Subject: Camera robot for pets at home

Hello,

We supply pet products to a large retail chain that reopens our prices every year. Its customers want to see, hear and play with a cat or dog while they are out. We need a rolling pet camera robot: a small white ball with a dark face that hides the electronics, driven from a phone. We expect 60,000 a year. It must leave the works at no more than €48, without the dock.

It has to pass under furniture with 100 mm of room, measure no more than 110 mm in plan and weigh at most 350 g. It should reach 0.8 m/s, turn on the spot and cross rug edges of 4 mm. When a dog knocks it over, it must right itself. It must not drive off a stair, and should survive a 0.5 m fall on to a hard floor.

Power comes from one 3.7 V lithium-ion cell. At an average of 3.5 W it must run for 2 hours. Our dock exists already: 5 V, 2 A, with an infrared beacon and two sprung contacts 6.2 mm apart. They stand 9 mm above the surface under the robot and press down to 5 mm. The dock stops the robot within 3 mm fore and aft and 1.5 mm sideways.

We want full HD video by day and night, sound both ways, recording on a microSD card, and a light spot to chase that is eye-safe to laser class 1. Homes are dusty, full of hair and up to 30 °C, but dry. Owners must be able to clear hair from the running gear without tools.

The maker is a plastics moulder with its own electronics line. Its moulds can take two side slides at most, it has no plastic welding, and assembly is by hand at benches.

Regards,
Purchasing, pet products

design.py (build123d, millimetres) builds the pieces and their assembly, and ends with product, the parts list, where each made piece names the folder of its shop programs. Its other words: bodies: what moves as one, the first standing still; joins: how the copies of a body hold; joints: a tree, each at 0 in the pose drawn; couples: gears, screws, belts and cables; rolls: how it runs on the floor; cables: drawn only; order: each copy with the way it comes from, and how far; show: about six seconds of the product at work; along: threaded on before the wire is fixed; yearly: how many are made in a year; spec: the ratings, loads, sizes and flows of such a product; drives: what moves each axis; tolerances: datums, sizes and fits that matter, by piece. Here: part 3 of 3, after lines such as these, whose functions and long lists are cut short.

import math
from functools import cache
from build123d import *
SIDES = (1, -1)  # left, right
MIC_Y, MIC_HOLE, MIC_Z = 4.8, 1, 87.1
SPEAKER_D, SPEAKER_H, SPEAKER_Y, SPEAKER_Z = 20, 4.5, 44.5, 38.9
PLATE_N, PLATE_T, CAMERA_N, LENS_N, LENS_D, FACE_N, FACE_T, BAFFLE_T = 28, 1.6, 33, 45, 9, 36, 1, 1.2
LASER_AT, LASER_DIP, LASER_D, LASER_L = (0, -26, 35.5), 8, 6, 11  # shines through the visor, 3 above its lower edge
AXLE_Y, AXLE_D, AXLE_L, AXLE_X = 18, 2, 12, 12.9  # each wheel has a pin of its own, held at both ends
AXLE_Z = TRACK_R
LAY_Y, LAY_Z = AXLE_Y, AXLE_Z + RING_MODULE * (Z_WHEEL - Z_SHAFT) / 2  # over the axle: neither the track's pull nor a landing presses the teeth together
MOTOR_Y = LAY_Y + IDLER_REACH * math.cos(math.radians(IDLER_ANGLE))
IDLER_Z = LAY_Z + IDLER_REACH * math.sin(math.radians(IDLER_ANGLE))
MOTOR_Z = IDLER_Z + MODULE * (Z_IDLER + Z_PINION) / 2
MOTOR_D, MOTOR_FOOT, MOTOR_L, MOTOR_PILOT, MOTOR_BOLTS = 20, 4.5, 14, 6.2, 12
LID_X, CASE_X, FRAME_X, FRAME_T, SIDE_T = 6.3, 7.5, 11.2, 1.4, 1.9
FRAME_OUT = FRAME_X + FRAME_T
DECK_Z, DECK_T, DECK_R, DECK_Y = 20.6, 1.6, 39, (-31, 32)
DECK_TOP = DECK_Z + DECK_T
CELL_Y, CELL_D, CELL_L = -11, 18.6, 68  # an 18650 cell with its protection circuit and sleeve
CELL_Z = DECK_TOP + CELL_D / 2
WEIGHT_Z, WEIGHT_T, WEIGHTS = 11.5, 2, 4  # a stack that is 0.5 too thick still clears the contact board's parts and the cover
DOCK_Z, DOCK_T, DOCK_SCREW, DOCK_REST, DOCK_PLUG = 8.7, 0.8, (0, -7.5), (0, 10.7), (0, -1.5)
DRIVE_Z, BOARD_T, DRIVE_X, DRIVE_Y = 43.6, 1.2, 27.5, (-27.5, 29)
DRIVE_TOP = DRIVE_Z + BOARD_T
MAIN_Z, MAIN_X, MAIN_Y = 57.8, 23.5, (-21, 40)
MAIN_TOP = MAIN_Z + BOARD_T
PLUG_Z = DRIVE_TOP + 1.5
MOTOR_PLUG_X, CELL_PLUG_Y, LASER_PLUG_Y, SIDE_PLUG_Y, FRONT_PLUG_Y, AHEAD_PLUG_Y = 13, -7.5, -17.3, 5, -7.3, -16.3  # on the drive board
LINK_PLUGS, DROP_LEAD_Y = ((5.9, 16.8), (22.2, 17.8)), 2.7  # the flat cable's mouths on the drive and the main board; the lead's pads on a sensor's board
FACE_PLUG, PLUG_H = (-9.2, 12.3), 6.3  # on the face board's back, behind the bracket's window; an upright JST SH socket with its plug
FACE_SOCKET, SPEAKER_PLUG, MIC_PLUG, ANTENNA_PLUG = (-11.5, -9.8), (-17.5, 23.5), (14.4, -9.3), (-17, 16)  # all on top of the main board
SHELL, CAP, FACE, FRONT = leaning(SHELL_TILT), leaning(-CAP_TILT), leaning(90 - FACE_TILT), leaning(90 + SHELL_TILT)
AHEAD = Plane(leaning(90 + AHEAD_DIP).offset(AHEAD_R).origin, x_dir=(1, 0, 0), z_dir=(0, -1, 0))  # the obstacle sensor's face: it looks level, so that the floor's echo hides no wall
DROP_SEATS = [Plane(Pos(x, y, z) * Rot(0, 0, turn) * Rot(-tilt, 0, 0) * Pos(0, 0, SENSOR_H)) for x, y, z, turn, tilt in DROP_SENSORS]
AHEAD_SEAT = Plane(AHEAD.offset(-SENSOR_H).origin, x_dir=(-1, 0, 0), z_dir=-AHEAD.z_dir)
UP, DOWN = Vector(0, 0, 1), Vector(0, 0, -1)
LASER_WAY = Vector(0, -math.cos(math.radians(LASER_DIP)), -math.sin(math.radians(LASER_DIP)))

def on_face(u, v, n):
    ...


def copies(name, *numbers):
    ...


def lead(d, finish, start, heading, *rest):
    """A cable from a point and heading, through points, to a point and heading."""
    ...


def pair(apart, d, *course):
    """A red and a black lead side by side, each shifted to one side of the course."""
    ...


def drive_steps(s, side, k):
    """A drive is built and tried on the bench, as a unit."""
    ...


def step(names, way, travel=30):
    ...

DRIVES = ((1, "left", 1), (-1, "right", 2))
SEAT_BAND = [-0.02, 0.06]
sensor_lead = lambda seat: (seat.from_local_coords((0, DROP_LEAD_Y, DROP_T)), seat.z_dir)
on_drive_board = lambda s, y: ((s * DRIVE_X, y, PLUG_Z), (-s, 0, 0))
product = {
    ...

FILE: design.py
    # Rails: the cell gives 3.7 V, 3 A at most, through a 3 A fuse and the switch in the charger (BQ25601) to all else. The dock's pads give 5 V 1.6 A
    # to that charger, which is a switching one. The motion controller opens its switch for shipping, on a flat cell or from the app (under 10 uA are left),
    # and the dock or the reset switch closes it. The controller also switches the main board's supplies, and the reset switch restarts both.
    # The drive board makes 3.3 V 0.15 A; the main board 3.3 V 0.6 A, 1.8 V 0.1 A and 0.9 V 1 A at most, and takes 1.6 W while it streams. There is no brake, fan or stop button.
    # Cables, in this order; each is drawn as one or two strands, and a flat one as a strand of its thickness
    #   each motor's three phases (1 A, from an STSPIN233 bridge) and its three Hall sensors (to the STM32), 8 cores in two sleeves
    #   the battery with its thermistor, 4 cores; the dock's pads and the reset switch, 6 cores (its plugs fit no sensor's socket)
    #   the left, right and front drop sensors and the obstacle sensor (3.3 V and I2C to the STM32), 5 cores each; the laser (3.3 V 25 mA, from a MOSFET), 2 cores
    #   a flat cable from the drive board to the main board (3.5 to 4.3 V, 1 A, serial and enable); the camera's flat cable (3.3 V, 1.8 V and two lanes)
    #   the face board (heart, night lamps and two receivers), 7 cores; the speaker (class D amplifier); the microphone; the antenna
    # Each lead is plugged into the main board from above, after the board is screwed down.
    "cables": [
        *(core for s in SIDES for core in pair((1, 0, 0), 1.4, (s * 14.8, MOTOR_Y + MOTOR_D / 2 - 0.5, MOTOR_Z), (0, 1, 0), (s * 14, 31, 34), (s * 13, 35.3, 41), (s * MOTOR_PLUG_X, DRIVE_Y[1], PLUG_Z), (0, -1, 0))),
        *pair((0, 1, 0), 1.3, (CELL_L / 2, CELL_Y, CELL_Z + 2), (1, 0, 0.2), (39.5, CELL_Y + 1.5, 40.5), (34.5, CELL_PLUG_Y, PLUG_Z + 1), (DRIVE_X, CELL_PLUG_Y, PLUG_Z + 1), (-1, 0, 0)),
        *pair((0, 0.7, -0.7), 1.1, (*DOCK_PLUG, DOCK_Z + DOCK_T + PLUG_H), UP, (1.5, -2.6, DECK_TOP - 0.5), (4, 0, 25.8), (4, 7, 27), (1, 15, 33), (0, 27, 35.5), (0, 33.6, 41), (0, DRIVE_Y[1], PLUG_Z + 0.3), (0, -1, 0)),
        *(lead(1.2, "grey rubber", *sensor_lead(seat), (s * 31, 0, DECK_Z - 0.3), (s * 31.4, 1.6, DECK_TOP + 3), (s * 33, SIDE_PLUG_Y, 40.5), *on_drive_board(s, SIDE_PLUG_Y)) for s, seat in zip(SIDES, DROP_SEATS[1:])),
        lead(1.2, "grey rubber", *sensor_lead(DROP_SEATS[0]), (-1.5, -33.3, 21), (-7, -34, 26), (-16, -33, 28), (-28, -28.5, 32), (-36.5, -18, 40), (-35.5, -9.5, 45.5), *on_drive_board(-1, FRONT_PLUG_Y)),
        lead(1.2, "grey rubber", *sensor_lead(AHEAD_SEAT), (-1.6, -41, 37.8), (-3.2, -40.6, 33.8), (-7.5, -38.8, 31), (-18, -34, 32.5), (-28, -28, 37), (-33, -20.5, 43.5), *on_drive_board(-1, AHEAD_PLUG_Y)),
        *pair((0, 0, 1), 0.6, LASER_AT, -LASER_WAY, (4, -23.2, 37), (14, -22.8, 38.6), (21, -20.3, 39.8), (27, -19.5, 40.4), (31.3, -18, 43.4), *on_drive_board(1, LASER_PLUG_Y)),
        lead(0.3, "white plastic", (*LINK_PLUGS[0], DRIVE_TOP + 1), (1, 0, 0), (12, 16.8, 47.6), (8, 17, 49.4), (-3, 17, 49.6), (-6, 17.2, 51.6), (-3, 17.4, 53.6), (22, 17.8, 54.4), (26, 17.8, 57.2), (*LINK_PLUGS[1], MAIN_TOP + 1), (-1, 0, 0)),
        lead(0.3, "#b0701c plastic", on_face(0, 6.5, CAMERA_N + 0.5), FACE.y_dir, on_face(0, 12, PLATE_N + 1), (0, MAIN_Y[0] + 0.5, MAIN_TOP + 1), (0, 1, 0)),
        *pair((1, 0, 0), 1, on_face(*FACE_PLUG, FACE_N - PLUG_H), -FACE.z_dir, (-9.3, -21.5, 61.5), (-9.8, -19, 67), (-10.4, -17.5, 73), (-11, -13.5, 76), (-11.5, -9.8, 72), (*FACE_SOCKET, MAIN_TOP + PLUG_H), DOWN),
        *pair((0, 1, 0), 0.7, (-7.5, SPEAKER_Y - 2.7, SPEAKER_Z + 2.8), (-1, -1, 0.5), (-18, 37.5, 43), (-25.5, 33.5, 49.5), (-25.5, 28, 57), (-23.5, 24.5, 64), (-21.5, 22.5, 69), (-18.6, 23.3, 69.5), (*SPEAKER_PLUG, MAIN_TOP + PLUG_H), DOWN),
        *pair((1, 0, 0), 0.6, (0, MIC_Y - 1.5, MIC_Z - 2.4), DOWN, (-6, -3, 79), (-17, 3, 76), (-16, 17, 75), (-2, 24, 76), (14, 15, 77), (15, -4, 76), (*MIC_PLUG, MAIN_TOP + PLUG_H), DOWN),
        lead(0.8, "black rubber", on_face(-5, 20, PLATE_N - 0.3), -FACE.z_dir, (-5, -5, 64.5), (-5, 11, 64), (*ANTENNA_PLUG, MAIN_TOP + 1.6), (0, 1, -0.3)),
    ],
    "order": [
        {"put": ["Chassis-1"]},
        step(copies("Insert", 1, 2), DOWN),
        *(entry for s, side, k in DRIVES for entry in (drive_steps(s, side, k), step(f"@{side} drive", DOWN, 45))),
        step(copies("Frame screw", 1, 2, 3, 4), UP),
        *(step(f"Righting weight-{k}", DOWN) for k in range(WEIGHTS, 0, -1)),
        step(copies("Weight screw", 1, 2), DOWN),
        {"group": "contacts", "steps": [{"put": ["Contact board-1"]}, step(copies("Charging pad", 1, 2), DOWN)]},
        step("@contacts", DOWN),
        step("Contact screw-1", DOWN),
        step("Laser-1", LASER_WAY),
        {"group": "lower shell", "steps": [{"put": ["Lower shell-1"]}, step(copies("Drop sensor board", 1, 2, 3), SHELL.z_dir, 50), step("Speaker-1", SHELL.z_dir, 40)]},
        step("@lower shell", -SHELL.z_dir, 70),
        step(copies("Shell screw", 1, 2, 3, 4), SHELL.z_dir, 40),
        step("Battery-1", UP, 45),
        {"group": "cell clamp", "steps": [{"put": ["Cell clamp-1"]}, step("Cell pad-1", DOWN)]},
        *(step(names, UP) for names in ("@cell clamp", copies("Clamp screw", 1, 2, 3), "Drive board-1")),
        {"group": "carrier", "steps": [
            {"put": ["Sensor carrier-1"]},
            {"group": "bracket", "steps": [{"put": ["Camera bracket-1"]}, step("Antenna-1", -FACE.z_dir, 10)]},
            *(step(names, (0, -1, 0)) for names in ("@bracket", copies("Bracket screw", 1, 2))),
            *(step(names, FACE.z_dir) for names in ("Camera-1", copies("Camera screw", 1, 2), "Face board-1", "Light baffle-1", copies("Face screw", 1, 2), "Light seal-1")),
            *(step(name, AHEAD.z_dir, 10) for name in ("Obstacle sensor board-1", "Sensor boot-1"))]},
        step("@carrier", UP, 40),
        step(copies("Carrier screw", 1, 2, 3, 4), UP),
        {"group": "main board", "steps": [{"put": ["Main board-1"]}, step(["Processor-1", "Card socket-1", *copies("Receiver shade", 1, 2, 3, 4)], UP)]},
        *(step(names, UP) for names in ("@main board", copies("Board screw", 1, 2, 3, 4), "Thermal pad-1", "Heat spreader-1", copies("Spreader screw", 1, 2))),
        {"group": "visor", "steps": [
            {"put": ["Visor-1"]},
            step("Heart lens-1", -FRONT.z_dir, 20),
            *(step(name, -FACE.z_dir, 20) for name in ("Sensor window-1", "Lens bezel-1")),
            step("Lens window-1", FACE.z_dir, 10)]},
        step("@visor", SHELL.z_dir, 60),
        step(copies("Visor screw", 1, 2, 3, 4), UP),
        {"group": "cap", "steps": [{"put": ["Cap-1"]}, step("Microphone-1", DOWN)]},
        step("@cap", CAP.z_dir, 40),
        step("Bottom cover-1", DOWN),
        step(copies("Cover screw with nylon patch", 1, 2), DOWN),
        step("Memory card-1", (0, 1, 0), 20),
    ],
    "show": [
        {"light": True, "seconds": 0.6},
        {"move": {"roll": 160}, "seconds": 2},
        {"move": {"roll": -60}, "seconds": 2.3},
        {"move": {"roll": 0}, "seconds": 1.1},
    ],
    # The bearings are held by their flanges; their seats are kept close enough neither to rattle nor to pinch.
    "tolerances": {
        **{f"{side.title()} drive frame": {"datums": [[s * FRAME_OUT, 0, AXLE_Z + 3], [s * (FRAME_X + FRAME_T / 2), -AXLE_Y, DECK_Z]], "features": [{"at": [s * (FRAME_X + FRAME_T / 2), LAY_Y, LAY_Z], "size": SEAT_BAND}]} for s, side, _ in DRIVES},
        "Gear cover": {"datums": [[MOTOR_Y, IDLER_Z - 4, CASE_X - LID_X]], "features": [{"at": [LAY_Y, LAY_Z, (CASE_X - LID_X) / 2], "size": SEAT_BAND}]},
    },
    "spec": {"size": [96, 96, 89], "grams": 310, "volts": 3.7, "watts": 3.5, "run_hours": 2},
}
